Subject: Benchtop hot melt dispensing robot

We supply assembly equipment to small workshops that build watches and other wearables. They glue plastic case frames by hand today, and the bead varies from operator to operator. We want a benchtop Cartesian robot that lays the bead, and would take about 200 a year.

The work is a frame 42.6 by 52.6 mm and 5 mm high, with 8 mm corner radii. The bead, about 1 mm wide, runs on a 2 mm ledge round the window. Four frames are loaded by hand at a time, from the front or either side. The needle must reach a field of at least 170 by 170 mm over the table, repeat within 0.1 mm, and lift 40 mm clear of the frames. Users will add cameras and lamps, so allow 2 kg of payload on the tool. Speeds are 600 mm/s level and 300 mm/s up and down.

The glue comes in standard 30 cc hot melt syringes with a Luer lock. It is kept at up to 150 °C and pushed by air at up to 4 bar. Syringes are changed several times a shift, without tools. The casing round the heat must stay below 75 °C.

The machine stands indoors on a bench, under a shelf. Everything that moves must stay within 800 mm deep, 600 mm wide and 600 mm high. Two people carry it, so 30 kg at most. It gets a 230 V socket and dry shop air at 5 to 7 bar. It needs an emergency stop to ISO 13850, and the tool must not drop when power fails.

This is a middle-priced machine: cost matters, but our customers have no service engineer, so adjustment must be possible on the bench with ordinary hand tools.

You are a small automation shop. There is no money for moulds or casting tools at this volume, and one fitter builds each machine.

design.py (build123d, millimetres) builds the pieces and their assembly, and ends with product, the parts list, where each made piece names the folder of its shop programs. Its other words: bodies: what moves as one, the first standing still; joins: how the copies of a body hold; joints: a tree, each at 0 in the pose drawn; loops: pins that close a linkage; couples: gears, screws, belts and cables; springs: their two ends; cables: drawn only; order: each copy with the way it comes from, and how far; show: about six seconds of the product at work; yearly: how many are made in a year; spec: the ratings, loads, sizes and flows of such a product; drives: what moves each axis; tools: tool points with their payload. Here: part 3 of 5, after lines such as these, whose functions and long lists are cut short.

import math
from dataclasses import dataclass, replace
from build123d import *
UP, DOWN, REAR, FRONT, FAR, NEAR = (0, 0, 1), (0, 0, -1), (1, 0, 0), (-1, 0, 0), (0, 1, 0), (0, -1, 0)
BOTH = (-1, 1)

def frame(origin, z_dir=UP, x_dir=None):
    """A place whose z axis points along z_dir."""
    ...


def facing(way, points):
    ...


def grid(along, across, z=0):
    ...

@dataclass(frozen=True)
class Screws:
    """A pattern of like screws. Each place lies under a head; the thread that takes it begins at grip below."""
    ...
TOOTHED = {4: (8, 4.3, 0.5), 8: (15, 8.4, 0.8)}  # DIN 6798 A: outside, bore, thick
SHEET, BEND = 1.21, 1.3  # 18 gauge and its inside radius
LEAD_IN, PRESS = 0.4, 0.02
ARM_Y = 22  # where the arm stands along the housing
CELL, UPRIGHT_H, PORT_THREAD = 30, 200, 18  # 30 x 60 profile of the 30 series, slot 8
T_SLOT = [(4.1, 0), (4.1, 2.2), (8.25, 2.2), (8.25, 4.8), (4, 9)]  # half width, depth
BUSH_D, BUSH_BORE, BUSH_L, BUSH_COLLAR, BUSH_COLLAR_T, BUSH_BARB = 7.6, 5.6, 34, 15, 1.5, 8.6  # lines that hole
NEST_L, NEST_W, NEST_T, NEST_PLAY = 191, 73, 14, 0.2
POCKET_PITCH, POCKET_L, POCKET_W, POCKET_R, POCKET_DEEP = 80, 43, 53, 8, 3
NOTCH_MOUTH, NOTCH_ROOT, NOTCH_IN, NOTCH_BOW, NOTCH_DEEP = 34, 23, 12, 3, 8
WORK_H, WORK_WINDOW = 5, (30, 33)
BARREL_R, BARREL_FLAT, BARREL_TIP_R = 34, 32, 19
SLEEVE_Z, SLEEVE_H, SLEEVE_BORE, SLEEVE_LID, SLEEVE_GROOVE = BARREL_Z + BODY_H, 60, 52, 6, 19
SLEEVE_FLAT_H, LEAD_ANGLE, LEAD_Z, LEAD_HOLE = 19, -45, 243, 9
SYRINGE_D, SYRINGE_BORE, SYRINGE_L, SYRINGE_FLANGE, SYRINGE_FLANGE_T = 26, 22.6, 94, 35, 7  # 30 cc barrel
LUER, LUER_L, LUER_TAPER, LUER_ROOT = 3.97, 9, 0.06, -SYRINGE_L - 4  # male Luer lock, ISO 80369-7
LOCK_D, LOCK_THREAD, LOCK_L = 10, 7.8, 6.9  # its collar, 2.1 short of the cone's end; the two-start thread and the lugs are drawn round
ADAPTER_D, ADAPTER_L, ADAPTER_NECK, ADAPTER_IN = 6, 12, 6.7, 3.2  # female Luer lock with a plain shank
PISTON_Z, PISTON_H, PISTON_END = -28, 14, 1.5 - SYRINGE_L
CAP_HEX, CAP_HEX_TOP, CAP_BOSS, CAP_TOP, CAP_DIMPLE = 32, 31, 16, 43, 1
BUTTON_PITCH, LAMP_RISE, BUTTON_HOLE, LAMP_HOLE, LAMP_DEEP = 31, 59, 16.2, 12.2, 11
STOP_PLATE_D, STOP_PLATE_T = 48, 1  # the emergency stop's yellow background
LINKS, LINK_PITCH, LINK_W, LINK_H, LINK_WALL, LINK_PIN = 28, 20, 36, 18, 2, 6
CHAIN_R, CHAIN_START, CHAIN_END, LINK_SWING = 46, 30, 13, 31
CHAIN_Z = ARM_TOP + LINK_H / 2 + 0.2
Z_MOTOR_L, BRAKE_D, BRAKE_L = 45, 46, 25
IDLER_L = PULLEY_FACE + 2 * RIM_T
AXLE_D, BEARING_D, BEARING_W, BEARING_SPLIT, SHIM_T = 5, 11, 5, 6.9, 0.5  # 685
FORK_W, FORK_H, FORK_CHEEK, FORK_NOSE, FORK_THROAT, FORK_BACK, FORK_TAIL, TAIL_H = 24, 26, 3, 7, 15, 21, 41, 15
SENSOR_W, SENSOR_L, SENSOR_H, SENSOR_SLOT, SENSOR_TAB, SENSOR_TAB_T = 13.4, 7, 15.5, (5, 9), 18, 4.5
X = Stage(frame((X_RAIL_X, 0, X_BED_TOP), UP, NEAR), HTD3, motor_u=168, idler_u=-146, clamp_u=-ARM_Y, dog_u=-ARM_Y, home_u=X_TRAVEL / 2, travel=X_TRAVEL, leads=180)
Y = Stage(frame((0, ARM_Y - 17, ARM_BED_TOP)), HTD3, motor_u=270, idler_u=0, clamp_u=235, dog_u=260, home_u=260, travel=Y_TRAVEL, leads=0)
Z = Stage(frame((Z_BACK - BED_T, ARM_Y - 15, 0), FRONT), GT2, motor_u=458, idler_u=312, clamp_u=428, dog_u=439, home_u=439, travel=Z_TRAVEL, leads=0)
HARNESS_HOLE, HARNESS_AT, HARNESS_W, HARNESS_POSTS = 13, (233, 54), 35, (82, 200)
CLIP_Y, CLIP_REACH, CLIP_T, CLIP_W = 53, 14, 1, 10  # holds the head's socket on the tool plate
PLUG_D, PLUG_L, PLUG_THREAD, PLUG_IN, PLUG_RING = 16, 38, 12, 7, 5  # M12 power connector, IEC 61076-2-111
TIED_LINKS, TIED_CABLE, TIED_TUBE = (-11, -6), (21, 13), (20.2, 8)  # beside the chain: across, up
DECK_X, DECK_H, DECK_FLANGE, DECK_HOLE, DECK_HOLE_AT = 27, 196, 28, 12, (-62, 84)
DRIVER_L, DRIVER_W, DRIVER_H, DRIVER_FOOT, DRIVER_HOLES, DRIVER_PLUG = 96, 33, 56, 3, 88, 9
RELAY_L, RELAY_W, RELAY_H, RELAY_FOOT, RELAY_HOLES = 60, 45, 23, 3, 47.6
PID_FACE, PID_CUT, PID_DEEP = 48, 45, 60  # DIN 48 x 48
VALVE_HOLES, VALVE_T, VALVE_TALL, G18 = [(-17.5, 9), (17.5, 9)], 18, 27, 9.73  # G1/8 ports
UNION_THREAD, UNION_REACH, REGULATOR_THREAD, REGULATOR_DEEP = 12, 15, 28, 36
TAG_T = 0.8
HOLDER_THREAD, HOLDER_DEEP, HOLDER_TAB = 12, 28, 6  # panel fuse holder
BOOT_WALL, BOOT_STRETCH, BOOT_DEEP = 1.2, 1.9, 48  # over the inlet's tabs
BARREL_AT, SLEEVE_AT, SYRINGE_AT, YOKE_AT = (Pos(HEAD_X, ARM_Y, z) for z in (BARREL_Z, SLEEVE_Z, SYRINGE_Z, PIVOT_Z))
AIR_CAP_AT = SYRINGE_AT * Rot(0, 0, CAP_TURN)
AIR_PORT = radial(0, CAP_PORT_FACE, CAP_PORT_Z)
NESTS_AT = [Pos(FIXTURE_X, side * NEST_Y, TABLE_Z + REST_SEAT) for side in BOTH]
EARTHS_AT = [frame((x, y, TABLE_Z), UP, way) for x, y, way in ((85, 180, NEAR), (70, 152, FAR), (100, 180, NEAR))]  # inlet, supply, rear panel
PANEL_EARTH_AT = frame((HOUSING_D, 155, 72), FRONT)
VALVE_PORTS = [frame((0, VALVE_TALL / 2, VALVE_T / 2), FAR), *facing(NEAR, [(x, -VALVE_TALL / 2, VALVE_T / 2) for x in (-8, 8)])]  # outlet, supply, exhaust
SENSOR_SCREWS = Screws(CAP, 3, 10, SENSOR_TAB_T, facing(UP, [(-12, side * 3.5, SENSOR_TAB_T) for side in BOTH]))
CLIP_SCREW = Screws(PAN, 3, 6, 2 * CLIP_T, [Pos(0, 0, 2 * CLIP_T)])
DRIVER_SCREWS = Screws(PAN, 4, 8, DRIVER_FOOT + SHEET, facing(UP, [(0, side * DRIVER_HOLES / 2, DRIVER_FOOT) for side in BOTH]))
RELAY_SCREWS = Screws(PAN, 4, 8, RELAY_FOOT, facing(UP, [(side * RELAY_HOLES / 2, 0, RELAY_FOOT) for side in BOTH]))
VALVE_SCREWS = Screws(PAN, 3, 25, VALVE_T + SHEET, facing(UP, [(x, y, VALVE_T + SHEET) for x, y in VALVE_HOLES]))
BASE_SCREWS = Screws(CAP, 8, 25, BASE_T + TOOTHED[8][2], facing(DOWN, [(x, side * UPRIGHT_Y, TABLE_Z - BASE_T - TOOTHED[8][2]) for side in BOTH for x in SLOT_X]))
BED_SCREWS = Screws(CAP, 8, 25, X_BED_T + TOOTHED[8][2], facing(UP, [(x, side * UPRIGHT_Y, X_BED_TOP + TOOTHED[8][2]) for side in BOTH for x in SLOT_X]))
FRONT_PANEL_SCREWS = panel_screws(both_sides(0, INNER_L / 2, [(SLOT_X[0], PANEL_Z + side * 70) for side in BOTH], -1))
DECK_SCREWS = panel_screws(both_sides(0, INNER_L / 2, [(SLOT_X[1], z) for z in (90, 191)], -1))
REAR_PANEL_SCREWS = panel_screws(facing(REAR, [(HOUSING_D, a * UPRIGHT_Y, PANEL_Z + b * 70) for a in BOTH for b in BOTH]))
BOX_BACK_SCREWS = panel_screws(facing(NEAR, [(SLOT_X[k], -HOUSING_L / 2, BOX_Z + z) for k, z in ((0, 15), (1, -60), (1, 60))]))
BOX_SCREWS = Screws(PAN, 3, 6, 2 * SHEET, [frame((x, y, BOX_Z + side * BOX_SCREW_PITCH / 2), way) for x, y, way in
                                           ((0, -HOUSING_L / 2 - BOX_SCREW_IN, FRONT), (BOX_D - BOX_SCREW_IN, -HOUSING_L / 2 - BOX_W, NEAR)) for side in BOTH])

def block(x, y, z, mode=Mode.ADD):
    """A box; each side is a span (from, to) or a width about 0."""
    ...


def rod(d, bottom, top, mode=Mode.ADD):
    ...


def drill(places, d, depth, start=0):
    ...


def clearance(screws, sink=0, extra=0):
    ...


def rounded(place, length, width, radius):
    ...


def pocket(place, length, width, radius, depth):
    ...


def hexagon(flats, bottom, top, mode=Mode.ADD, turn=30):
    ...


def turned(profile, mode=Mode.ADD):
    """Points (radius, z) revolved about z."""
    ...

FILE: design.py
def chain_pose(stroke):
    """The chain's pins (x, z) and the bend at each in degrees, with the ram out by stroke."""
    def pins_for(bend_x):
        def track(along):
            angle = min(max((along - bend_x) / CHAIN_R, 0), math.pi)
            x = min(along, bend_x) + CHAIN_R * math.sin(angle) - max(along - bend_x - math.pi * CHAIN_R, 0)
            return x, CHAIN_Z + CHAIN_R * (1 - math.cos(angle))

        along, pins = CHAIN_START, [track(CHAIN_START)]
        for _ in range(LINKS):
            for _ in range(5):
                along += LINK_PITCH - math.dist(track(along), pins[-1])
            pins.append(track(along))
        return pins

    bend_x = (LINKS * LINK_PITCH - math.pi * CHAIN_R + CHAIN_START + CHAIN_END - stroke) / 2
    for _ in range(4):
        bend_x += (CHAIN_END - stroke - pins_for(bend_x)[-1][0]) / 2
    pins = pins_for(bend_x)
    headings = [math.degrees(math.atan2(abs(b[1] - a[1]), b[0] - a[0])) for a, b in zip(pins, pins[1:])]
    return pins, [b - a for a, b in zip([0, *headings], headings)]


# ================================================================ bought: head, sensors, electrics and air
def make_syringe():
    r, bore, cone = SYRINGE_D / 2, SYRINGE_BORE / 2, -SYRINGE_L
    tip, mouth = LUER_ROOT - LUER_L, LUER_ROOT - LOCK_L
    with BuildPart() as syringe:
        turned([(1.2, tip), (LUER / 2, tip), ((LUER + LUER_TAPER * LUER_L) / 2, LUER_ROOT), (LOCK_THREAD / 2, LUER_ROOT), (LOCK_THREAD / 2, mouth), (LOCK_D / 2, mouth),
                (LOCK_D / 2, LUER_ROOT), (r, cone), (r, 0), (SYRINGE_FLANGE / 2, 0), (SYRINGE_FLANGE / 2, SYRINGE_FLANGE_T),
                (bore + 0.6, SYRINGE_FLANGE_T), (bore, SYRINGE_FLANGE_T - 2), (bore, PISTON_END), (1.2, cone - 2)])
    return syringe.part


def make_luer_adapter():
    """Half a turn of its lugs in the syringe's lock wedges it on the cone, like a needle; its shank seals in the nozzle."""
    top = LUER_ROOT - LOCK_L + ADAPTER_IN
    mouth, end, r = (LUER - PRESS + LUER_TAPER * (top - LUER_ROOT + LUER_L)) / 2, top - ADAPTER_L, ADAPTER_D / 2
    with BuildPart() as adapter:
        turned([(mouth, top), (mouth - LUER_TAPER * 7.5 / 2, top - 7.5), (1.2, top - 8), (1.2, end), (r - LEAD_IN, end), (r, end + 1), (r, top - ADAPTER_IN),
                (ADAPTER_NECK / 2, top - ADAPTER_IN), (LOCK_THREAD / 2, top - ADAPTER_IN + 0.2), (LOCK_THREAD / 2, top)])
    return adapter.part


def connector_body():
    r = PLUG_D / 2
    turned([(0, 0), (r - 0.5, 0), (r, 0.5), (r, PLUG_RING - 0.5), (r - 1, PLUG_RING), (r, PLUG_RING + 0.5), (r, PLUG_L - 14), (HEAD_CABLE / 2 + 1, PLUG_L), (0, PLUG_L)])

def make_head_plug():
    with BuildPart() as connector:
        connector_body()
        rod(PLUG_THREAD, -PLUG_IN, 0)
    return connector.part


def make_head_socket():
    with BuildPart() as connector:
        connector_body()
        rod(PLUG_THREAD, 0, PLUG_IN + 1, Mode.SUBTRACT)
    return connector.part


def make_fuse_holder():
    with BuildPart() as holder:
        rod(15, 0, 3)
        rod(HOLDER_THREAD, -10, 9)
        rod(HOLDER_THREAD - 2, -HOLDER_DEEP, 0)
        block(8, 1.2, (7.5, 9), Mode.SUBTRACT)  # the cap's slot
        with GridLocations(6, 1, 2, 1):
            block(0.5, 4.8, (-HOLDER_DEEP - HOLDER_TAB, 0))
    return holder.part


def make_inlet_boot():
    wide, high = INLET_CUT_W - 0.4, INLET_CUT_H - 0.4
    with BuildPart() as boot:
        extrude(rounded(Pos(0, 0, -SHEET), wide + 2 * BOOT_WALL, high + 2 * BOOT_WALL, INLET_CUT_R + BOOT_WALL), SHEET - BOOT_DEEP)
        pocket(Pos(), wide - BOOT_STRETCH, high - BOOT_STRETCH, INLET_CUT_R / 2, BOOT_DEEP - BOOT_WALL)  # stretched by 5 % over the inlet's body
        block((0, wide), high - 8, (2 - BOOT_DEEP, 8 - BOOT_DEEP), Mode.SUBTRACT)  # the leads' way out
    return boot.part


def make_syringe_piston():
    r = SYRINGE_BORE / 2
    with BuildPart() as piston:
        turned([(0, -3.5), (r, 0), (r, PISTON_H), (r - 1, PISTON_H), (r - 1, 1), (0, -2)])
    return piston.part


def make_o_ring(bore, cord):
    with BuildPart() as seal:
        Torus((bore + cord) / 2, cord / 2)
    return seal.part


def make_watch_frame():
    with BuildPart() as work:
        with BuildSketch():
            RectangleRounded(POCKET_L - 0.4, POCKET_W - 0.4, POCKET_R)
        extrude(amount=WORK_H)
        fillet(work.edges().group_by(Axis.Z)[-1], 2)
        pocket(Pos(0, 0, WORK_H), *WORK_WINDOW, 2, WORK_H)
        pocket(Pos(0, 0, WORK_H), WORK_WINDOW[0] + 4, WORK_WINDOW[1] + 4, 4, 1)  # the ledge that takes the bead
        for side in BOTH:  # gaps between the strap lugs
            pocket(Pos(0, side * POCKET_W / 2, WORK_H), NOTCH_ROOT, 11, 1, WORK_H)
    return work.part


def make_home_sensor():
    with BuildPart() as sensor:
        block(SENSOR_L, SENSOR_W, (0, SENSOR_H))
        block(SENSOR_L, SENSOR_SLOT[0], (SENSOR_H - SENSOR_SLOT[1], SENSOR_H), Mode.SUBTRACT)
        block((-SENSOR_TAB, 0), SENSOR_W, (0, SENSOR_TAB_T))
        clearance(SENSOR_SCREWS)
    return sensor.part


def make_stepper_driver():
    case = DRIVER_HOLES - 10
    with BuildPart() as driver:
        block(DRIVER_W, DRIVER_L, (0, DRIVER_FOOT))
        block(DRIVER_W, case, (0, DRIVER_H))
        for z in range(8, DRIVER_H - 4, 6):  # cooling fins
            block((-DRIVER_W / 2, 8 - DRIVER_W / 2), case, (z, z + 4), Mode.SUBTRACT)
        for side in BOTH:  # plugs: power and motor below, signals above
            block((0, 12), (side * 4, side * 36), (DRIVER_H, DRIVER_H + DRIVER_PLUG))
            drill([Pos(6, side * (7.5 + 5 * k), DRIVER_H + DRIVER_PLUG) for k in range(6)], 3, 3)
        clearance(DRIVER_SCREWS)
    return driver.part


def make_solid_state_relay():
    with BuildPart() as relay:
        block(RELAY_L, RELAY_W, (0, RELAY_H))
        for side in BOTH:
            pocket(Pos(side * RELAY_L / 2, 0, RELAY_H), 23, 10, 4, RELAY_H - RELAY_FOOT)
        with Locations(*grid(44, 26)):
            rod(8, RELAY_H, RELAY_H + 3)
        clearance(RELAY_SCREWS)
    return relay.part


def controller_pawls(mode):
    for side in BOTH:
        block(12, (side * (PID_CUT / 2 - 0.7), side * PID_CUT / 2), (-20, -18), mode)


def make_temperature_controller():
    with BuildPart() as case:
        extrude(rounded(Pos(), PID_FACE, PID_FACE, 2), 8)
        block(PID_CUT - 0.6, PID_CUT - 0.6, (-PID_DEEP, 0))
        controller_pawls(Mode.SUBTRACT)
        pocket(Pos(0, 7, 8), 38, 24, 1, 0.5)  # display
        with Locations((0, -15)), GridLocations(10, 1, 4, 1):
            rod(6, 8, 8.6)  # keys
    return case.part


def make_controller_clip():
    with BuildPart() as clip:
        block(PID_FACE, PID_FACE, (-20, -SHEET))
        block(PID_CUT - 0.6, PID_CUT - 0.6, (-20, 0), Mode.SUBTRACT)
        controller_pawls(Mode.ADD)
        for side in BOTH:  # slits that let the pawls spring
            block((side * 6, side * 7), PID_FACE, (-20, -6), Mode.SUBTRACT)
    return clip.part


def make_gland(size, flats, bore, high):
    with BuildPart() as gland:
        rod(flats - 1, high - 5, high)
        fillet(gland.edges().sort_by(Axis.Z)[-1], 3)
        rod(size, -8, high - 5)
        hexagon(flats, 0, 4)
        hexagon(flats, 7, high - 5)
        rod(bore, -8, high, Mode.SUBTRACT)
    return gland.part


def make_earth_tag():
    with BuildPart() as tag:
        rod(8, 0, TAG_T)
        block((0, 10), 4, (0, TAG_T))
        with Locations(frame((8, 0, 2.5), REAR)):
            rod(4.6, 0, 10)
        rod(4.3, 0, 1, Mode.SUBTRACT)
    return tag.part


def make_grommet():
    r = DECK_HOLE / 2
    with BuildPart() as grommet:
        turned([(r - 2, -2), (r, -2), (r + 0.9, 0), (r, 0), (r, SHEET), (r + 2, SHEET), (r + 2, SHEET + 2), (r - 2, SHEET + 2)])
    return grommet.part


def make_cable_bush():
    behind = T_SLOT[-1][1] - CELL - SHEET - 0.4  # the barb springs out behind the profile's core
    with BuildPart() as bush:
        rod(BUSH_D, -BUSH_L, 0)
        chamfer(bush.edges().sort_by(Axis.Z)[0], LEAD_IN)
        rod(BUSH_COLLAR, 0, BUSH_COLLAR_T)
        turned([(0, behind - 2), (BUSH_D / 2, behind - 2), (BUSH_BARB / 2, behind), (0, behind)])
        rod(BUSH_BORE, -BUSH_L, BUSH_COLLAR_T, Mode.SUBTRACT)
        block(1.4, BUSH_COLLAR, (-BUSH_L, -8), Mode.SUBTRACT)
    return bush.part


def make_head_grommet():
    r, bore, inside = LEAD_HOLE / 2, HEAD_CABLE / 2, SLEEVE_BORE / 2 - BARREL_R - 0.6
    with BuildPart() as grommet:
        turned([(bore, inside - 1.2), (r, inside - 1.2), (r + 1, inside), (r, inside), (r, 0), (r + 1.5, 0), (r + 1.5, 1.5), (bore, 1.5)])
    return grommet.part


def make_cable_clip():
    r = PLUG_D / 2
    with BuildPart() as clip:
        block((-CLIP_REACH, 4), CLIP_W, (0, 2 * CLIP_T))
        with Locations(frame((-CLIP_REACH, 0, r + CLIP_T), FAR)):
            Cylinder(r + CLIP_T, CLIP_W)
            Cylinder(r, CLIP_W, mode=Mode.SUBTRACT)
        clearance(CLIP_SCREW)
    return clip.part


def make_cable_tie():
    """Drawn tight round a chain link, the head cable and the air tube."""
    y, z, r = *TIED_CABLE, HEAD_CABLE / 2
    w, h = LINK_W / 2, LINK_H / 2
    with BuildPart() as tie:
        with BuildSketch(Plane.YZ):
            bundle = Polygon((-w, -h), (w, -h), (y + r, z - r), (y + r, z + r / 2), (y + r / 2, z + r), (y - r / 2, z + r), (-w, h), align=None)
            offset(amount=1)
            add(bundle, mode=Mode.SUBTRACT)
        extrude(amount=1.25, both=True)
        block(4.7, (y + r, y + r + 3.6), (z - r, z - r + 5))
    return tie.part


def make_harness_post():
    with BuildPart() as post:
        rod(4, -6, 0)
        hexagon(7, 0, HARNESS_W - 3.5)
        with BuildSketch(Plane.YZ), Locations((0, HARNESS_W)):
            SlotOverall(14, 8.6)
            SlotOverall(11, 5.6, mode=Mode.SUBTRACT)
        extrude(amount=2.5, both=True)
    return post.part


def make_lamp_bezel():
    with BuildPart() as bezel:
        turned([(0, -LAMP_DEEP), (6, -LAMP_DEEP), (6, 0), (7.5, 0), (7.5, 1.5), (5.5, 4), (4, 4), (4, 1), (0, 1)])
    return bezel.part


def make_lamp_lens():
    with BuildPart() as lens:
        rod(8, 1, 5)
        fillet(lens.edges().sort_by(Axis.Z)[-1], 1)
    return lens.part


def make_solenoid_valve():
    with BuildPart() as valve:
        block(44, VALVE_TALL, (0, VALVE_T))
        block((-27, 34), VALVE_TALL - 2, (0.5, VALVE_T - 0.5))  # end covers
        block((34, 62), VALVE_TALL, (0.2, VALVE_T - 0.2))  # coil
        block((38, 58), (0, 38), (1, VALVE_T - 1))  # its plug
        drill(VALVE_PORTS, G18, 8)
        clearance(VALVE_SCREWS)
    return valve.part


def make_silencer():
    with BuildPart() as silencer:
        rod(G18, -6, 7)
        hexagon(12, 0, 4)
        rod(5, -6, 4, Mode.SUBTRACT)
    return silencer.part


def make_bulkhead_union(outer_tube):
    with BuildPart() as union:
        rod(UNION_THREAD, -UNION_REACH, UNION_REACH)
        hexagon(15, 0, 4)
        rod(outer_tube, 2, UNION_REACH, Mode.SUBTRACT)
        rod(4, -UNION_REACH, -2, Mode.SUBTRACT)
        rod(3, -2, 2, Mode.SUBTRACT)
    return union.part


def make_air_regulator():
    with BuildPart() as regulator:
        block(30, 38, (-REGULATOR_DEEP, -SHEET))
        rod(REGULATOR_THREAD, -SHEET, 8)
        rod(26, 8, 32)  # knob, with the gauge in its face
        rod(21, 31, 32, Mode.SUBTRACT)
        drill(facing(DOWN, [(0, side * 10, -REGULATOR_DEEP) for side in BOTH]), 4, 14)
    return regulator.part


# ---------------------------------------------------------------- bought: NEMA 23 motor
STEPPER_NEMA_S = 56.4  # side of the square flange
STEPPER_NEMA_L = 56  # body length behind the flange's face
STEPPER_NEMA_P = 47.14  # pitch of the four screw holes
STEPPER_NEMA_HOLE = 5.1  # screw hole: thread's diameter (NEMA 8 to 17, tapped) or through hole (23, 34)
STEPPER_NEMA_DEEP = 5  # depth of the screw hole
STEPPER_NEMA_PILOT = 38.1  # centring boss's diameter
STEPPER_NEMA_PH = 1.6  # centring boss's height
STEPPER_NEMA_D = 8  # shaft diameter
STEPPER_NEMA_SL = 30  # shaft's length from the flange's face
STEPPER_NEMA_FLAT = 7.5  # from the flat, or the keyway's floor, to the shaft's far side; equal to D if round
STEPPER_NEMA_CUT = 8  # width of the flat or keyway
STEPPER_NEMA_CL = 15  # length of the flat or keyway from the shaft's end
STEPPER_NEMA_FRONT = 5  # front end cap's thickness
STEPPER_NEMA_REAR = 14  # rear end cap's thickness
STEPPER_NEMA_CH = 4  # chamfer of the four corners
STEPPER_NEMA_HEAD = 4.8  # room cut in the corners for screw heads, radius; 0 if the holes are tapped
STEPPER_NEMA_SOCKET = (16, 12, 5)  # keyed JST XH socket in the rear cap


def stepper_nema_helper(top, tall):
    """A length of the body behind the flange, with room for the screw heads."""
    with BuildPart() as block:
        with Locations((0, 0, top - tall / 2)):
            Box(STEPPER_NEMA_S, STEPPER_NEMA_S, tall)
        chamfer(block.edges().filter_by(Axis.Z), STEPPER_NEMA_CH)
        if STEPPER_NEMA_HEAD:
            for a in (45, 135, 225, 315):
                with Locations(Location((0, 0, 0), (0, 0, a)) * Location((STEPPER_NEMA_P * 0.7071, 0, top - tall / 2))):
                    Cylinder(STEPPER_NEMA_HEAD, tall, mode=Mode.SUBTRACT)
                    Box(STEPPER_NEMA_S, 2 * STEPPER_NEMA_HEAD, tall, align=(Align.MIN, Align.CENTER, Align.CENTER), mode=Mode.SUBTRACT)
    return block.part


def make_stepper_nema_caps(length=STEPPER_NEMA_L):
    with BuildPart() as caps:
        with Locations((0, 0, -STEPPER_NEMA_FRONT / 2)):
            Box(STEPPER_NEMA_S, STEPPER_NEMA_S, STEPPER_NEMA_FRONT)
        chamfer(caps.edges().filter_by(Axis.Z), STEPPER_NEMA_CH)
        with Locations((0, 0, STEPPER_NEMA_PH / 2)):
            Cylinder(STEPPER_NEMA_PILOT / 2, STEPPER_NEMA_PH)
        with Locations((0, 0, STEPPER_NEMA_PH)):
            Hole(STEPPER_NEMA_D / 2 + 0.1, STEPPER_NEMA_PH + STEPPER_NEMA_FRONT - 1)
            CounterBoreHole(STEPPER_NEMA_D / 2 + 0.1, STEPPER_NEMA_D * 0.9, 0.6, STEPPER_NEMA_PH + 1)  # shallow recess in front of the bearing
        with Locations(*[(x, y, 0) for x in (-STEPPER_NEMA_P / 2, STEPPER_NEMA_P / 2) for y in (-STEPPER_NEMA_P / 2, STEPPER_NEMA_P / 2)]):
            Hole(STEPPER_NEMA_HOLE / 2, STEPPER_NEMA_DEEP)
        add(stepper_nema_helper(STEPPER_NEMA_REAR - length, STEPPER_NEMA_REAR))
        with Locations((0, -STEPPER_NEMA_S / 2, STEPPER_NEMA_REAR * 0.6 - length)):
            Box(*STEPPER_NEMA_SOCKET, mode=Mode.SUBTRACT)
        if not STEPPER_NEMA_HEAD:
            with Locations(*[(x, y, 0.6 - length) for x in (-STEPPER_NEMA_P / 2, STEPPER_NEMA_P / 2) for y in (-STEPPER_NEMA_P / 2, STEPPER_NEMA_P / 2)]):
                Cylinder((STEPPER_NEMA_S - STEPPER_NEMA_P) / 4, 1.2, mode=Mode.SUBTRACT)  # the case screws' heads lie in these
    return caps.part


def make_stepper_nema_stator(length=STEPPER_NEMA_L):
    return stepper_nema_helper(-STEPPER_NEMA_FRONT, length - STEPPER_NEMA_FRONT - STEPPER_NEMA_REAR)


def make_z_brake():
    """Springs close it on the motor's rear shaft, and 24 V opens it."""
    with BuildPart() as brake:
        rod(BRAKE_D, -Z_MOTOR_L - BRAKE_L, -Z_MOTOR_L)
        chamfer(brake.edges().sort_by(Axis.Z)[0], 1)
    return brake.part


def make_stepper_nema_shaft():
    low = 1.2 - STEPPER_NEMA_FRONT
    with BuildPart() as shaft:
        with Locations((0, 0, (STEPPER_NEMA_SL + low) / 2)):
            Cylinder(STEPPER_NEMA_D / 2, STEPPER_NEMA_SL - low)
        chamfer(shaft.edges().group_by(Axis.Z)[-1], 0.06 * STEPPER_NEMA_D)
        if STEPPER_NEMA_FLAT < STEPPER_NEMA_D:
            with Locations((0, STEPPER_NEMA_FLAT - STEPPER_NEMA_D / 2, STEPPER_NEMA_SL - STEPPER_NEMA_CL / 2)):
                Box(STEPPER_NEMA_CUT, STEPPER_NEMA_D, STEPPER_NEMA_CL, align=(Align.CENTER, Align.MIN, Align.CENTER), mode=Mode.SUBTRACT)
    return shaft.part


# ---------------------------------------------------------------- bought: levelling foot
FOOT_M = 10  # thread diameter, M
FOOT_PITCH = 1.5  # thread pitch
FOOT_STUD = 25  # length of thread above the hexagon
FOOT_D = 50  # base diameter
FOOT_H = 24  # height from the floor to the hexagon's top
FOOT_RIM = 3  # height of the base's rim
FOOT_AF = 13  # hexagon for the spanner, across flats
FOOT_HEX = 6  # height of the hexagon
FOOT_BALL = 14  # ball diameter
FOOT_PAD = 2  # thickness of the rubber pad under the base


def make_foot_stud():
    ball = FOOT_PAD + 3 + FOOT_BALL / 2 - FOOT_H
    with BuildPart() as stud:
        Cylinder(FOOT_M / 2, FOOT_STUD, align=(Align.CENTER, Align.CENTER, Align.MIN))
        chamfer(stud.edges().sort_by(Axis.Z)[-1], FOOT_PITCH * 0.6)
        with BuildSketch():
            RegularPolygon(FOOT_AF / 2, 6, major_radius=False)
        extrude(amount=-FOOT_HEX)
        with Locations((0, 0, ball)):
            Sphere(FOOT_BALL / 2)
            Cylinder(FOOT_BALL * 0.29, -FOOT_HEX - ball, align=(Align.CENTER, Align.CENTER, Align.MIN))
    return stud.part


def make_foot_base():
    floor = -FOOT_H
    ball = floor + FOOT_PAD + 3 + FOOT_BALL / 2
    top = ball + FOOT_BALL * 0.24  # the socket closes over the ball and holds it
    with BuildPart() as base:
        with BuildSketch(Plane.XZ):
            with BuildLine():
                Polyline((0, floor + FOOT_PAD), (FOOT_D / 2, floor + FOOT_PAD), (FOOT_D / 2, floor + FOOT_PAD + FOOT_RIM), (FOOT_BALL * 0.85, top - FOOT_BALL * 0.2), (FOOT_BALL * 0.72, top), (0, top), close=True)
            make_face()
        revolve(axis=Axis.Z)
        fillet(base.edges().filter_by(GeomType.CIRCLE).group_by(SortBy.RADIUS)[-1].sort_by(Axis.Z)[-1], FOOT_RIM * 0.4)
        with Locations((0, 0, ball)):
            Sphere(FOOT_BALL / 2 + 0.1, mode=Mode.SUBTRACT)
    return base.part


def make_foot_pad():
    with BuildPart() as pad:
        rod(FOOT_D - 1, -FOOT_H, FOOT_PAD - FOOT_H)
    return pad.part


# ---------------------------------------------------------------- bought: push button
BUTTON_BARREL = 16  # barrel thread, major diameter
BUTTON_HEAD = 18  # head diameter
BUTTON_HEAD_H = 2  # head height
BUTTON_BUTTON = 12  # button diameter
BUTTON_RAISE = 3  # how far the button stands above the head
BUTTON_TRAVEL = 2.5  # button travel
BUTTON_THREAD_L = 15  # threaded length behind the panel's front
BUTTON_DEPTH = 26  # depth behind the panel's front, without the tabs
BUTTON_TABS = [[-4.0, 0], [0, 0], [4.0, 0]]  # tabs' places, x and y
BUTTON_TAB_L = 7  # tab length
BUTTON_NUT = 18  # nut across flats
BUTTON_PANEL = 2  # panel thickness for which the nut is drawn
BUTTON_RING = []  # diameter of the light ring, on lit sizes


def make_button_body():
    with BuildPart() as body:
        with Locations((0, 0, BUTTON_HEAD_H / 2)):
            Cylinder(BUTTON_HEAD / 2, BUTTON_HEAD_H)
        chamfer(body.edges().sort_by(Axis.Z)[-1], 0.8)
        with Locations((0, 0, -BUTTON_THREAD_L / 2)):
            Cylinder(BUTTON_BARREL / 2, BUTTON_THREAD_L)
        with Locations((0, 0, -BUTTON_DEPTH / 2)):
            Cylinder(BUTTON_BARREL / 2 - 1, BUTTON_DEPTH)  # plastic switch block
        with Locations(*[(x, y, -BUTTON_DEPTH - BUTTON_TAB_L / 2) for x, y in BUTTON_TABS]):
            Box(0.5, 2.2 if BUTTON_BARREL < 14 else 2.8, BUTTON_TAB_L)
        with Locations(*[Location((x, y, -BUTTON_DEPTH - BUTTON_TAB_L + 2), (0, 90, 0)) for x, y in BUTTON_TABS]):
            Cylinder(0.6, 1, mode=Mode.SUBTRACT)
        for ring in BUTTON_RING:  # light ring round the button
            with Locations((0, 0, BUTTON_HEAD_H)):
                Cylinder(ring / 2, 0.5, mode=Mode.SUBTRACT)
        with Locations((0, 0, BUTTON_HEAD_H - 2.6 - BUTTON_TRAVEL)):
            Cylinder(BUTTON_BUTTON / 2 + 0.1, 9, align=(Align.CENTER, Align.CENTER, Align.MIN), mode=Mode.SUBTRACT)
    return body.part


def make_button_button():
    with BuildPart() as button:
        with Locations((0, 0, BUTTON_HEAD_H - 2.5)):
            Cylinder(BUTTON_BUTTON / 2, 2.5 + BUTTON_RAISE, align=(Align.CENTER, Align.CENTER, Align.MIN))
        fillet(button.edges().sort_by(Axis.Z)[-1], 0.25)
    return button.part


def make_button_nut():
    with BuildPart() as nut:
        with BuildSketch(Plane.XY.offset(-BUTTON_PANEL)):
            RegularPolygon(BUTTON_NUT / 2, 6, major_radius=False)
            Circle(BUTTON_BARREL / 2 + 0.04, mode=Mode.SUBTRACT)
        extrude(amount=-3)
    return nut.part


# ---------------------------------------------------------------- bought: emergency stop
STOP_D = 16  # threaded body in the hole
STOP_COLLAR = 24  # collar diameter
STOP_COLLAR_H = 4  # collar height
STOP_HEAD = 32  # mushroom head diameter
STOP_HEAD_H = 11  # head height
STOP_RISE = 19  # head's top above the panel, without a key
STOP_TRAVEL = 4  # travel to the latch
STOP_KEY_D = 0  # lock barrel in the head, 0 for twist release
STOP_PANEL = SHEET + STOP_PLATE_T  # panel thickness that it is drawn for, with the yellow plate
STOP_MAX_PANEL = 3.5  # thickest panel
STOP_NUT = 20  # fixing ring diameter
STOP_NUT_H = 4  # fixing ring height
STOP_DEEP = 28  # depth behind the panel's front, without solder tabs
STOP_BLOCK_W = 8.8  # width of one contact block
STOP_BLOCK_L = 17.8  # length of the contact blocks
STOP_BLOCKS = 2  # contact blocks side by side
STOP_SCREW = 0  # head of a terminal screw, turned from behind (0: solder tabs)
STOP_TERM_W = 2.8  # solder tab's width (0: screw terminals)
STOP_TERM_T = 0.5  # solder tab's thickness
STOP_TERM_L = 6  # solder tab's length


def make_stop_body():
    with BuildPart() as body:
        Cylinder(STOP_COLLAR / 2, STOP_COLLAR_H, align=(Align.CENTER, Align.CENTER, Align.MIN))
        fillet(body.edges().group_by(Axis.Z)[-1], 1.2)
        Cylinder(STOP_D / 2, STOP_MAX_PANEL + STOP_NUT_H + 2, rotation=(180, 0, 0), align=(Align.CENTER, Align.CENTER, Align.MIN))
        with Locations((0, 0, STOP_COLLAR_H)):
            Cylinder(0.41 * STOP_D + 0.15, 2 * STOP_TRAVEL + 2, mode=Mode.SUBTRACT)  # the head's stem slides here
    return body.part


def make_stop_head():
    with BuildPart() as head:
        with Locations((0, 0, STOP_RISE - STOP_HEAD_H / 2)):
            Cylinder(STOP_HEAD / 2, STOP_HEAD_H)
        fillet(head.edges().group_by(Axis.Z)[-1], 0.5 * STOP_HEAD_H)
        fillet(head.edges().group_by(Axis.Z)[0], 1.5)
        with Locations((0, 0, STOP_COLLAR_H - 0.8)):
            Cylinder(0.41 * STOP_D, STOP_RISE - STOP_COLLAR_H - 2, align=(Align.CENTER, Align.CENTER, Align.MIN))
        if STOP_KEY_D:
            with Locations((0, 0, STOP_RISE - 1)):
                Cylinder(STOP_KEY_D / 2, 5, align=(Align.CENTER, Align.CENTER, Align.MIN))
            with Locations((0, 0, STOP_RISE + 4)):
                Box(2, 0.55 * STOP_KEY_D, 6, mode=Mode.SUBTRACT)  # keyway
        else:
            with BuildSketch(Plane.XY.offset(STOP_RISE)):  # arrows that show the way to turn
                for a in (0, 120, 240):
                    SlotArc(CenterArc((0, 0), 0.19 * STOP_HEAD, a, 60), 0.035 * STOP_HEAD)
                    with Locations(Location((0.19 * STOP_HEAD * math.cos(math.radians(a)), 0.19 * STOP_HEAD * math.sin(math.radians(a)), 0), (0, 0, a + 30))):
                        RegularPolygon(0.07 * STOP_HEAD, 3)
            extrude(amount=-0.7, mode=Mode.SUBTRACT)
    return head.part


def make_stop_nut():
    with BuildPart() as nut:
        with Locations((0, 0, -STOP_PANEL - STOP_NUT_H / 2)):
            Cylinder(STOP_NUT / 2, STOP_NUT_H)
            with PolarLocations(STOP_NUT / 2, 12):
                Cylinder(0.05 * STOP_NUT, STOP_NUT_H, mode=Mode.SUBTRACT)
            Cylinder(STOP_D / 2, STOP_NUT_H, mode=Mode.SUBTRACT)
    return nut.part


def make_stop_contacts():
    top = -STOP_MAX_PANEL - STOP_NUT_H - 2
    with BuildPart() as contacts:
        with Locations((0, 0, top - 3)):
            Box(STOP_COLLAR, STOP_COLLAR, 6)  # coupling on the body's end
        fillet(contacts.edges().filter_by(Axis.Z), 2)
        with Locations((0, 0, (top - 6 - STOP_DEEP) / 2)):
            with GridLocations(STOP_BLOCK_W, 0, STOP_BLOCKS, 1):
                Box(STOP_BLOCK_W - 0.3, STOP_BLOCK_L, STOP_DEEP + top - 6)
        if STOP_SCREW:
            with GridLocations(STOP_BLOCK_W, STOP_BLOCK_L, STOP_BLOCKS, 2):
                with Locations((0, 0, 8 - STOP_DEEP)):
                    Box(4.5, 12, 4.5, mode=Mode.SUBTRACT)  # the wire goes in at the block's end
            with GridLocations(STOP_BLOCK_W, STOP_BLOCK_L - 10, STOP_BLOCKS, 2):
                with Locations((0, 0, -STOP_DEEP)):
                    Cylinder(STOP_SCREW / 2 + 0.5, 6, mode=Mode.SUBTRACT)
                with Locations((0, 0, 2.2 - STOP_DEEP)):
                    Cylinder(STOP_SCREW / 2, 2.4)  # terminal screw, sunk
                with Locations((0, 0, 1 - STOP_DEEP)):
                    Box(STOP_SCREW, 1, 1.6, mode=Mode.SUBTRACT)
        else:
            with Locations((0, 0, -STOP_DEEP - STOP_TERM_L / 2)):
                with GridLocations(STOP_BLOCK_W, STOP_BLOCK_L - 1.6 * STOP_TERM_W, STOP_BLOCKS, 2):
                    Box(STOP_TERM_W, STOP_TERM_T, STOP_TERM_L)
    return contacts.part


# ---------------------------------------------------------------- bought: star knob
STAR_KNOB_D = 23  # diameter over the lobes
STAR_KNOB_H = 19  # height
STAR_KNOB_HUB = 14  # hub diameter
STAR_KNOB_HUB_H = 9  # hub's face to the lobes' underside
STAR_KNOB_THREAD = 5  # thread diameter
STAR_KNOB_PITCH = 0.8  # thread pitch
STAR_KNOB_INSERT = 6  # diameter of the steel moulded in
STAR_KNOB_STUD = 20  # stud length below the hub (0: threaded bush)
STAR_KNOB_BORE = 9  # thread depth of the bush (in a knob with a stud: depth of its anchor)


def make_star_knob_knob():
    with BuildPart() as knob:
        with BuildSketch(Plane.XY.offset(STAR_KNOB_HUB_H)) as star:
            Circle(STAR_KNOB_D / 2)
            with PolarLocations(STAR_KNOB_D * 0.56, 7):
                Circle(STAR_KNOB_D * 0.15, mode=Mode.SUBTRACT)
            fillet(star.vertices(), STAR_KNOB_D * 0.06)
        extrude(amount=STAR_KNOB_H - STAR_KNOB_HUB_H)
        with Locations((0, 0, STAR_KNOB_H - STAR_KNOB_D * 2)):
            Sphere(STAR_KNOB_D * 2, mode=Mode.INTERSECT)  # domed top
        fillet(knob.faces().sort_by(Axis.Z)[-1].edges(), STAR_KNOB_D * 0.03)
        Cylinder(STAR_KNOB_HUB / 2, STAR_KNOB_HUB_H, align=(Align.CENTER, Align.CENTER, Align.MIN))
        Cylinder(STAR_KNOB_INSERT / 2, STAR_KNOB_BORE + 1, align=(Align.CENTER, Align.CENTER, Align.MIN), mode=Mode.SUBTRACT)
    return knob.part


def make_star_knob_insert():
    with BuildPart() as insert:
        Cylinder(STAR_KNOB_INSERT / 2, STAR_KNOB_BORE + 1, align=(Align.CENTER, Align.CENTER, Align.MIN))
        if STAR_KNOB_STUD:
            Cylinder(STAR_KNOB_THREAD / 2, STAR_KNOB_STUD, align=(Align.CENTER, Align.CENTER, Align.MAX))
            chamfer(insert.edges().sort_by(Axis.Z)[0], STAR_KNOB_PITCH * 0.6)
        else:
            Cylinder(STAR_KNOB_THREAD / 2, STAR_KNOB_BORE, align=(Align.CENTER, Align.CENTER, Align.MIN), mode=Mode.SUBTRACT)
    return insert.part


# ---------------------------------------------------------------- bought: GX16 pendant socket
GX_RING = 5  # pins on the circle
GX_MID = 0  # pins in the middle, 0 or 1
GX_PC = 7.6  # pins' circle
GX_PIND = 1.5  # pin diameter
GX_THREAD = 16  # thread, pitch 1 mm
GX_FRONT = 11.5  # from the panel's back to the front end
GX_FLANGE = 19  # flange diameter
GX_FT = 2.5  # flange thickness
GX_REAR = 16  # diameter behind the flange
GX_BACK = 7.5  # from the panel's back to the insert's end
GX_CUP = 4.5  # length of the solder cups
GX_L = 23.5  # length overall
GX_INSIDE = 13.2  # bore for the plug
GX_NUT = 18  # nut across flats
GX_NUTT = 2  # nut thickness


def make_gx_shell():
    with BuildPart() as shell:
        with BuildSketch(Plane.XY.offset(-GX_BACK)):
            Circle(GX_REAR / 2)
        extrude(amount=GX_BACK)
        with BuildSketch(Plane.XY.offset(-GX_FT)):
            Circle(GX_FLANGE / 2)
        extrude(amount=GX_FT)
        with BuildSketch():
            Circle(GX_THREAD / 2)
        extrude(amount=GX_FRONT)
        chamfer(shell.faces().sort_by(Axis.Z)[-1].edges(), 0.4)
        Cylinder(GX_INSIDE / 2, 3 * GX_L, mode=Mode.SUBTRACT)
        with Locations((0, GX_INSIDE / 2, 0)):  # the slot for the plug's key
            Box(2.2, 1.2, GX_FRONT + 1, align=(Align.CENTER, Align.CENTER, Align.MIN), mode=Mode.SUBTRACT)
    return shell.part


def make_gx_insert():
    with BuildPart() as insert:
        with Locations((0, 0, -GX_BACK)):
            Cylinder((GX_INSIDE + PRESS) / 2, GX_BACK + 1, align=(Align.CENTER, Align.CENTER, Align.MIN))
        with PolarLocations(GX_PC / 2, GX_RING, start_angle=90 + 180 / GX_RING):
            Cylinder(GX_PIND / 2 + 0.03, 3 * GX_L, mode=Mode.SUBTRACT)
        if GX_MID:
            Cylinder(GX_PIND / 2 + 0.03, 3 * GX_L, mode=Mode.SUBTRACT)
    return insert.part


def make_gx_pins():
    with BuildPart() as pins:
        with BuildSketch(Plane.XY.offset(-GX_BACK - GX_CUP)) as ends:
            with PolarLocations(GX_PC / 2, GX_RING, start_angle=90 + 180 / GX_RING):
                Circle(GX_PIND / 2)
            if GX_MID:
                Circle(GX_PIND / 2)
        extrude(amount=GX_L - 2)
        chamfer(pins.faces().group_by(Axis.Z)[-1].edges(), 0.2 * GX_PIND)
        with BuildSketch(Plane.XY.offset(-GX_BACK - GX_CUP)):  # hollow ends for the solder
            with PolarLocations(GX_PC / 2, GX_RING, start_angle=90 + 180 / GX_RING):
                Circle(0.32 * GX_PIND)
            if GX_MID:
                Circle(0.32 * GX_PIND)
        extrude(amount=GX_CUP - 0.5, mode=Mode.SUBTRACT)
    return pins.part


def make_gx_nut():
    with BuildPart() as nut:
        with BuildSketch(Plane.XY.offset(2)):
            RegularPolygon(GX_NUT / 2, 6, major_radius=False)
            Circle(GX_THREAD / 2 + 0.04, mode=Mode.SUBTRACT)
        extrude(amount=GX_NUTT)
    return nut.part


# ---------------------------------------------------------------- bought: G1/8 air fitting
FITTING_TUBE = 4  # tube outside diameter
FITTING_D = 9.73  # thread diameter, major
FITTING_PITCH = 0.907  # thread pitch
FITTING_LT = 6  # thread length
FITTING_HEX = 13  # width across flats
FITTING_HEX_H = 5  # height of the hexagon
FITTING_BODY = 9.8  # body diameter
FITTING_H = 14.5  # height of the body over the seat
FITTING_COLLAR = 2.2  # height of the release collar over the body
FITTING_INSERT = 15  # depth that the tube goes in, from the collar's top
FITTING_ORIFICE = 3.0  # narrowest bore


def make_fitting_body():
    up, down = (Align.CENTER, Align.CENTER, Align.MIN), (Align.CENTER, Align.CENTER, Align.MAX)
    with BuildPart() as body:
        Cylinder(FITTING_BODY / 2, FITTING_H, align=up)
        chamfer(body.faces().sort_by(Axis.Z)[-1].edges(), 0.6)
        with BuildSketch():
            RegularPolygon(FITTING_HEX / 2, 6, major_radius=False)
        extrude(amount=FITTING_HEX_H)
        Cylinder(FITTING_D / 2, FITTING_LT, align=down)
        chamfer(body.faces().sort_by(Axis.Z)[0].edges(), FITTING_PITCH * 0.6)
        Cylinder(FITTING_ORIFICE / 2, 2 * FITTING_H + 2 * FITTING_LT, mode=Mode.SUBTRACT)
        with Locations((0, 0, FITTING_H)):
            Cylinder(FITTING_TUBE / 2 + 0.1, FITTING_INSERT - FITTING_COLLAR, align=down, mode=Mode.SUBTRACT)  # the tube stops here
            Cylinder(FITTING_TUBE / 2 + 1, 6, align=down, mode=Mode.SUBTRACT)  # room for the collar's sleeve
    return body.part


def make_fitting_collar():
    up = (Align.CENTER, Align.CENTER, Align.MIN)
    with BuildPart() as collar:
        with Locations((0, 0, FITTING_H - 4.5)):
            Cylinder(FITTING_TUBE / 2 + 0.95, 4.5 + FITTING_COLLAR, align=up)
        with Locations((0, 0, FITTING_H + 1.1)):
            Cylinder(FITTING_TUBE / 2 + 2, FITTING_COLLAR - 1.1, align=up)
        chamfer(collar.faces().sort_by(Axis.Z)[-1].edges(), 0.3)
        with Locations((0, 0, FITTING_H)):
            Cylinder(FITTING_TUBE / 2 + 0.1, 20, mode=Mode.SUBTRACT)
    return collar.part


# ---------------------------------------------------------------- bought: air elbow
ELBOW_TUBE = 4  # tube outside diameter
ELBOW_D = 5  # thread diameter, major
ELBOW_PITCH = 0.8  # thread pitch
ELBOW_LT = 4  # thread length
ELBOW_HEX = 8  # width across flats
ELBOW_HEX_H = 4  # height of the hexagon
ELBOW_BODY = 10.5  # body diameter
ELBOW_AXIS_H = 12.0  # height of the tube's axis over the seat
ELBOW_REACH = 18.5  # from the thread's axis to the collar's end
ELBOW_COLLAR = 2.2  # height of the release collar over the body
ELBOW_INSERT = 15  # depth that the tube goes in, from the collar's end
ELBOW_ORIFICE = 2.5  # narrowest bore


def make_elbow_stud():
    with BuildPart() as stud:
        with BuildSketch():
            RegularPolygon(ELBOW_HEX / 2, 6, major_radius=False)
        extrude(amount=ELBOW_HEX_H)
        Cylinder(ELBOW_D / 2, ELBOW_LT, align=(Align.CENTER, Align.CENTER, Align.MAX))
        chamfer(stud.faces().sort_by(Axis.Z)[0].edges(), ELBOW_PITCH * 0.6)
        Cylinder(ELBOW_ORIFICE / 2 + 1, ELBOW_HEX_H + 4, align=(Align.CENTER, Align.CENTER, Align.MIN))  # the body swivels on this
        Cylinder(ELBOW_ORIFICE / 2, 80, mode=Mode.SUBTRACT)
    return stud.part


def make_elbow_body():
    up, out = (Align.CENTER, Align.CENTER, Align.MIN), (0, 90, 0)
    with BuildPart() as body:
        with Locations((0, 0, ELBOW_HEX_H + 0.1)):
            Cylinder(ELBOW_BODY / 2, ELBOW_AXIS_H - ELBOW_HEX_H - 0.1, align=up)
        with Locations(Location((0, 0, ELBOW_AXIS_H), out)):
            Cylinder(ELBOW_BODY / 2, ELBOW_REACH - ELBOW_COLLAR, align=up)
            Sphere(ELBOW_BODY / 2)
        chamfer(body.faces().sort_by(Axis.X)[-1].edges(), 0.6)
        with Locations((0, 0, ELBOW_HEX_H)):
            Cylinder(ELBOW_ORIFICE / 2 + 1.05, 4.1, align=up, mode=Mode.SUBTRACT)
            Cylinder(ELBOW_ORIFICE / 2, ELBOW_AXIS_H - ELBOW_HEX_H, align=up, mode=Mode.SUBTRACT)
        with Locations(Location((0, 0, ELBOW_AXIS_H), out)):
            Cylinder(ELBOW_ORIFICE / 2, ELBOW_REACH, align=up, mode=Mode.SUBTRACT)
        with Locations(Location((ELBOW_REACH - ELBOW_INSERT, 0, ELBOW_AXIS_H), out)):
            Cylinder(ELBOW_TUBE / 2 + 0.1, ELBOW_INSERT, align=up, mode=Mode.SUBTRACT)  # the tube stops here
        with Locations(Location((ELBOW_REACH - ELBOW_COLLAR - 6, 0, ELBOW_AXIS_H), out)):
            Cylinder(ELBOW_TUBE / 2 + 1, 6, align=up, mode=Mode.SUBTRACT)  # room for the collar's sleeve
    return body.part


def make_elbow_collar():
    up, out, x = (Align.CENTER, Align.CENTER, Align.MIN), (0, 90, 0), ELBOW_REACH - ELBOW_COLLAR
    with BuildPart() as collar:
        with Locations(Location((x - 4.5, 0, ELBOW_AXIS_H), out)):
            Cylinder(ELBOW_TUBE / 2 + 0.95, 4.5 + ELBOW_COLLAR, align=up)
        with Locations(Location((x + 1.1, 0, ELBOW_AXIS_H), out)):
            Cylinder(ELBOW_TUBE / 2 + 2, ELBOW_COLLAR - 1.1, align=up)
        chamfer(collar.faces().sort_by(Axis.X)[-1].edges(), 0.3)
        with Locations(Location((x, 0, ELBOW_AXIS_H), out)):
            Cylinder(ELBOW_TUBE / 2 + 0.1, 20, mode=Mode.SUBTRACT)
    return collar.part


# ---------------------------------------------------------------- bought: power supply
SUPPLY_L = 215  # length
SUPPLY_W = 115  # width
SUPPLY_H = 30  # height
SUPPLY_HOLES = [[-75.0, -25.0], [-75.0, 25.0], [75.0, -25.0], [75.0, 25.0]]  # threaded holes in the base, x and y
SUPPLY_THREAD = 4  # their thread
SUPPLY_SCREW_IN = 4  # how deep a screw may enter the base
SUPPLY_ENDS = 9  # screw terminals
SUPPLY_PITCH = 9.5  # terminals, centre to centre
SUPPLY_STEP = 17  # length of the terminals' end
SUPPLY_VENTS = [14, 12]  # ventilation holes along and across
SUPPLY_VENT_X = 26.5  # middle of the ventilation holes
SUPPLY_FAN = [60]  # fan diameter; none if it cools by itself


def make_supply_supply():
    edge = SUPPLY_L / 2 - SUPPLY_STEP  # the cover ends here, the terminals begin
    side = -SUPPLY_W / 2 + 3 + SUPPLY_ENDS * SUPPLY_PITCH / 2  # middle of the terminals
    low = Align.CENTER, Align.CENTER, Align.MIN
    with BuildPart() as supply:
        with Locations((-SUPPLY_STEP / 2, 0, 0)):
            Box(SUPPLY_L - SUPPLY_STEP, SUPPLY_W, SUPPLY_H, align=low)
        Box(SUPPLY_L, SUPPLY_W, 1.5, align=low)
        with Locations((edge + SUPPLY_STEP / 2 - 1, side, 0)):
            Box(SUPPLY_STEP - 2, SUPPLY_ENDS * SUPPLY_PITCH + 1.5, SUPPLY_H - 13, align=low)
        with Locations(*[(edge + SUPPLY_STEP / 2 - 1, side + (k - SUPPLY_ENDS / 2) * SUPPLY_PITCH, 0) for k in range(SUPPLY_ENDS + 1)]):
            Box(SUPPLY_STEP - 2, 1.5, SUPPLY_H - 5, align=low)
        with Locations(*[(edge + SUPPLY_STEP / 2, side + (k + 0.5 - SUPPLY_ENDS / 2) * SUPPLY_PITCH, SUPPLY_H - 13) for k in range(SUPPLY_ENDS)]):
            Cylinder(SUPPLY_PITCH * 0.35, 2.5, align=low)  # terminal screws
        with Locations(*[(edge + SUPPLY_STEP / 2, side + (k + 0.5 - SUPPLY_ENDS / 2) * SUPPLY_PITCH, SUPPLY_H - 10.5) for k in range(SUPPLY_ENDS)]):
            Box(SUPPLY_PITCH * 0.6, 1, 1.6, mode=Mode.SUBTRACT)
        with Locations(Location((edge, SUPPLY_W / 2 - 5, SUPPLY_H / 2), (0, 90, 0))):
            Cylinder(2.5, 4, align=low)  # trims the output voltage
        with Locations((SUPPLY_VENT_X, 0, SUPPLY_H)):
            with GridLocations(8, 8, *SUPPLY_VENTS):
                Cylinder(2.5, 2, mode=Mode.SUBTRACT)
        for fan in SUPPLY_FAN:
            with BuildSketch(Plane.XY.offset(SUPPLY_H)):
                with Locations((-SUPPLY_L / 2 + fan / 2 + 8, 0)):
                    for r in (1, 0.78, 0.56):
                        Circle(r * fan / 2)
                        Circle(r * fan / 2 - 4, mode=Mode.SUBTRACT)
                    Rectangle(fan, 3, mode=Mode.SUBTRACT)
                    Rectangle(3, fan, mode=Mode.SUBTRACT)
            extrude(amount=-1, mode=Mode.SUBTRACT)
        with Locations(*[(x, y, 0) for x, y in SUPPLY_HOLES]):
            Cylinder(SUPPLY_THREAD / 2, SUPPLY_SCREW_IN, align=low, mode=Mode.SUBTRACT)
    return supply.part

def make_supply_terminal_cover():
    edge = SUPPLY_L / 2 - SUPPLY_STEP
    with BuildPart() as cover:
        with Locations((edge + 0.3, -SUPPLY_W / 2 + 3 + SUPPLY_ENDS * SUPPLY_PITCH / 2, SUPPLY_H - 0.5)):
            Box(SUPPLY_STEP - 0.3, SUPPLY_ENDS * SUPPLY_PITCH + 1.5, 1.2, align=(Align.MIN, Align.CENTER, Align.MAX))
        with Locations((SUPPLY_L / 2, -SUPPLY_W / 2 + 3 + SUPPLY_ENDS * SUPPLY_PITCH / 2, SUPPLY_H - 0.5)):
            Box(1.2, SUPPLY_ENDS * SUPPLY_PITCH + 1.5, 7, align=(Align.MAX, Align.CENTER, Align.MAX))
    return cover.part


# ---------------------------------------------------------------- bought: IEC C14 mains inlet
INLET_W = 50  # overall width
INLET_H = 51.5  # overall height
INLET_CORE = 31  # width of the flange without its screw lugs
INLET_T = 3  # flange thickness
INLET_CUT_W = 27.5  # cut-out width
INLET_CUT_H = 47.5  # cut-out height
INLET_CUT_R = 2  # largest corner radius of the cut-out
INLET_SCREWS = [-20, 20]  # screws from the middle, along x; none if it snaps in
INLET_SCREW = 3.4  # screw hole, countersunk for M3
INLET_CLIPS = []  # sides with a snap, -1 and 1; none if it is screwed
INLET_PANEL = 5  # panel thickness (snap-in: exact, screwed: the most)
INLET_INLET_Y = -13.5  # middle of the inlet from the middle of the cut-out
INLET_FUSE_Y = [0.3]  # middle of the fuse drawer; none without a fuse
INLET_SWITCH_Y = 14  # middle of the switch
INLET_TILT = 9  # the rocker's tilt to either side
INLET_BEHIND = 24  # depth of the body behind the panel's outside
INLET_TAB = 4.8  # tab width, 0.8 thick
INLET_TAB_L = 8  # tab length


def make_inlet_inlet():
    floor = INLET_T - 16.5  # the pins stand on it
    with BuildPart() as inlet:
        with BuildSketch():
            RectangleRounded(INLET_CORE, INLET_H, 2)
            for x in INLET_SCREWS:
                with Locations((x, 0)):
                    Circle(INLET_W / 2 - abs(x))
            make_hull()
        extrude(amount=INLET_T)
        with BuildSketch():
            RectangleRounded(INLET_CUT_W - 0.4, INLET_CUT_H - 0.4, INLET_CUT_R + 0.3)
        extrude(amount=-INLET_BEHIND)
        with BuildSketch(Plane.XY.offset(INLET_T)):
            with Locations((0, INLET_INLET_Y)):
                Polygon((-12.3, -8.3), (12.3, -8.3), (12.3, 3.3), (7.3, 8.3), (-7.3, 8.3), (-12.3, 3.3), align=None)
        extrude(amount=-16.5, mode=Mode.SUBTRACT)
        with Locations((-7, INLET_INLET_Y - 2, floor - 0.5), (7, INLET_INLET_Y - 2, floor - 0.5), (0, INLET_INLET_Y + 2, floor - 0.5)):
            Box(2, 4, 15.5, align=(Align.CENTER, Align.CENTER, Align.MIN))
        with Locations((-7, INLET_INLET_Y - 2, -INLET_BEHIND), (7, INLET_INLET_Y - 2, -INLET_BEHIND), (0, INLET_INLET_Y + 2, -INLET_BEHIND), *[(x, INLET_SWITCH_Y + y, -INLET_BEHIND) for x in (-4, 4) for y in (-3.5, 3.5)]):
            Box(0.8, INLET_TAB, 2 * INLET_TAB_L)
        with Locations((0, INLET_SWITCH_Y, INLET_T)):
            Box(19.2, 13, 18, mode=Mode.SUBTRACT)  # the rocker's well
        for x in INLET_SCREWS:
            with Locations((x, 0, INLET_T)):
                CounterSinkHole(INLET_SCREW / 2, 3.2)
        for side in INLET_CLIPS:  # snaps that spring out behind the panel
            with BuildSketch(Plane.XZ):
                Polygon((side * (INLET_CUT_W / 2 - 0.5), -INLET_PANEL - 0.1), (side * (INLET_CUT_W / 2 + 1), -INLET_PANEL - 0.1), (side * (INLET_CUT_W / 2 - 0.5), -INLET_PANEL - 7), align=None)
            extrude(amount=4, both=True)
        for y in INLET_FUSE_Y:
            with BuildSketch(Plane.XY.offset(INLET_T)):
                with Locations((0, y)):
                    Rectangle(24, 8)
                    Rectangle(23, 7, mode=Mode.SUBTRACT)
                with Locations((0, y - 3)):
                    Rectangle(7, 2)  # notch to pull the drawer out
            extrude(amount=-1.5, mode=Mode.SUBTRACT)
    return inlet.part


def make_inlet_rocker():
    with BuildPart() as rocker:
        with BuildSketch(Plane.XZ):
            Polygon((-8.8, 3.2), (0, 1.8), (8.8, 3.2), (8.2, -3), (-8.2, -3), align=None)
        extrude(amount=6.3, both=True)
    return rocker.part.moved(Location((0, INLET_SWITCH_Y, INLET_T - 1), (0, -INLET_TILT, 0)))


# ---------------------------------------------------------------- bought: fan
FAN_S = 60  # side of the square frame
FAN_T = 25  # depth of the frame
FAN_P = 50  # pitch of the four screw holes
FAN_HOLE = 4.3  # screw hole
FAN_FL = 4  # thickness of each of the two flanges
FAN_BORE = 57  # air duct's inner diameter
FAN_HUB = 31  # rotor hub's diameter
FAN_BLADES = 7  # blades
FAN_ARMS = 3  # struts that hold the motor
FAN_ARM = 3  # depth of the struts
FAN_WIRE = 1.2  # lead's outer diameter


def make_fan_frame():
    with BuildPart() as frame:
        with BuildSketch(Plane.XY, Plane.XY.offset(FAN_T - FAN_FL)):
            RectangleRounded(FAN_S, FAN_S, (FAN_S - FAN_P) * 0.42)
        extrude(amount=FAN_FL)
        with Locations((0, 0, FAN_T / 2)):
            Cylinder(FAN_S / 2 - 0.2, FAN_T)
            Cylinder(FAN_BORE / 2, FAN_T, mode=Mode.SUBTRACT)
        with Locations((0, 0, FAN_ARM / 2)):
            Cylinder(FAN_HUB / 2, FAN_ARM)  # motor's base, with the circuit board inside
        reach = (FAN_BORE + 1 - FAN_HUB) / 2 + 1
        for k in range(FAN_ARMS):
            with Locations(Location((0, 0, 0), (0, 0, 360 / FAN_ARMS * k - 90)) * Location((FAN_HUB / 2 - 1 + reach / 2, 0, FAN_ARM / 2))):
                Box(reach, 2 * FAN_WIRE + 1.4, FAN_ARM)
        with Locations(*[(x, y, FAN_T / 2) for x in (-FAN_P / 2, FAN_P / 2) for y in (-FAN_P / 2, FAN_P / 2)]):
            Cylinder(FAN_HOLE / 2, FAN_T, mode=Mode.SUBTRACT)
        with Locations((0, -FAN_HUB / 2 + 1 - FAN_S / 2, FAN_WIRE / 2)):
            Box(2 * FAN_WIRE + 0.1, FAN_S, FAN_WIRE + 0.1, mode=Mode.SUBTRACT)  # the leads' channel, out through the flange
    return frame.part


def make_fan_rotor():
    low, high = FAN_ARM + 0.4, FAN_T - 0.5
    tall, tip = high - low - 0.8, FAN_BORE / 2 - 0.012 * FAN_S - 0.1
    with BuildPart() as blade:
        for r, lean in ((FAN_HUB / 2 - 0.6, 48), (tip + 2, 28)):
            c, s = math.cos(math.radians(lean)), math.sin(math.radians(lean))
            half = tall / s / 2 * 0.94
            with BuildSketch(Plane((r, 0, (low + high) / 2), (0, c, s), (1, 0, 0))):
                with BuildLine():
                    ThreePointArc((-half, 0), (0, half * 0.14 + 0.5 + FAN_S / 150), (half, 0))
                    ThreePointArc((half, 0), (0, half * 0.14), (-half, 0))
                make_face()
        loft()
        with Locations((0, 0, (low + high) / 2)):
            Cylinder(tip, high - low, mode=Mode.INTERSECT)
    with BuildPart() as rotor:
        with Locations((0, 0, (low + high) / 2)):
            Cylinder(FAN_HUB / 2, high - low)
        fillet(rotor.edges().group_by(Axis.Z)[-1], FAN_HUB * 0.04)
        for k in range(FAN_BLADES):
            add(blade.part.rotate(Axis.Z, 360 / FAN_BLADES * k))
    return rotor.part


# ================================================================ where every copy lies, body by body
STAGES = {"X": (X, "frame", "arm"), "Y": (Y, "arm", "ram"), "Z": (Z, "ram", "slide")}  # each with the body of its bed, and the body that it moves
BUTTONS = ["start button", "pause button", "home button"]
MOTORS = {**dict.fromkeys("XY", ["Motor shaft", "Motor stator", "Motor caps"]), "Z": ["Z motor shaft", "Z motor stator", "Z motor caps", "Z brake"]}
IDLERS = {"X": "Idler", "Y": "Idler", "Z": "Z idler"}
CHAIN = [f"chain {k + 1}" for k in range(LINKS)]
CHAIN_PINS, CHAIN_BENDS = chain_pose(0)
LINKS_AT = [Pos(x, ARM_Y, z) * Rot(0, -sum(CHAIN_BENDS[:k + 1]), 0) for k, (x, z) in enumerate(CHAIN_PINS[:-1])]
BEHIND = frame((0, 0, -SHEET), DOWN)  # the inside of a panel
BEARINGS = [Pos(0, 0, FORK_CHEEK + SHIM_T + z) for z in (0, IDLER_L - BEARING_W)]
KNOB_AT = SYRINGE_AT * Pos(0, 0, CAP_TOP - CAP_DIMPLE + STAR_KNOB_STUD)
TAGS_AT = [place * Pos(0, 0, TOOTHED[4][2]) for place in (*EARTHS_AT, PANEL_EARTH_AT)]  # the washer under each bites through the finish
BOX_NUTS, HATCH_NUTS = slice(len(BOX_SCREWS.places)), slice(len(BOX_SCREWS.places), None)  # among the copies of their piece
BASE_WASHERS, BED_WASHERS = slice(len(BASE_SCREWS.places)), slice(len(BASE_SCREWS.places), None)
BASE_EARTHS, PANEL_EARTH = slice(len(EARTHS_AT)), slice(len(EARTHS_AT), None)
ELBOW_AT = AIR_CAP_AT * AIR_PORT
WORK_AT = NESTS_AT[0] * Pos(POCKET_PITCH / 2, 0, NEST_T - POCKET_DEEP)


def on_axes(body, what):
    """The places or screws that what() gives for each axis; body names the bed, the rider, the rotor or the idler."""
    found = {}
    for axis, (stage, bed, rider) in STAGES.items():
        local = what(stage)
        found[{"bed": bed, "rider": rider}.get(body, f"{axis} {body}")] = local.at(stage.frame) if isinstance(local, Screws) else [stage.frame * p for p in local]
    return found


def nuts_of(screws):
    return [place * frame((0, 0, -screws.grip), DOWN) for place in screws.places]


# Set screws, pivot screws, spring posts, buffers and the screws of motors, rails, covers and moving links go in with medium thread lock.
SCREWS = {
    "Base screw": {"frame": BASE_SCREWS},
    "Bed screw": {"frame": BED_SCREWS},
    "Front panel screw": {"frame": FRONT_PANEL_SCREWS},
    "Electronics plate screw": {"frame": DECK_SCREWS},
    "Rear panel screw": {"frame": REAR_PANEL_SCREWS},
    "Box back screw": {"frame": BOX_BACK_SCREWS},
    "Box screw": {"frame": BOX_SCREWS},
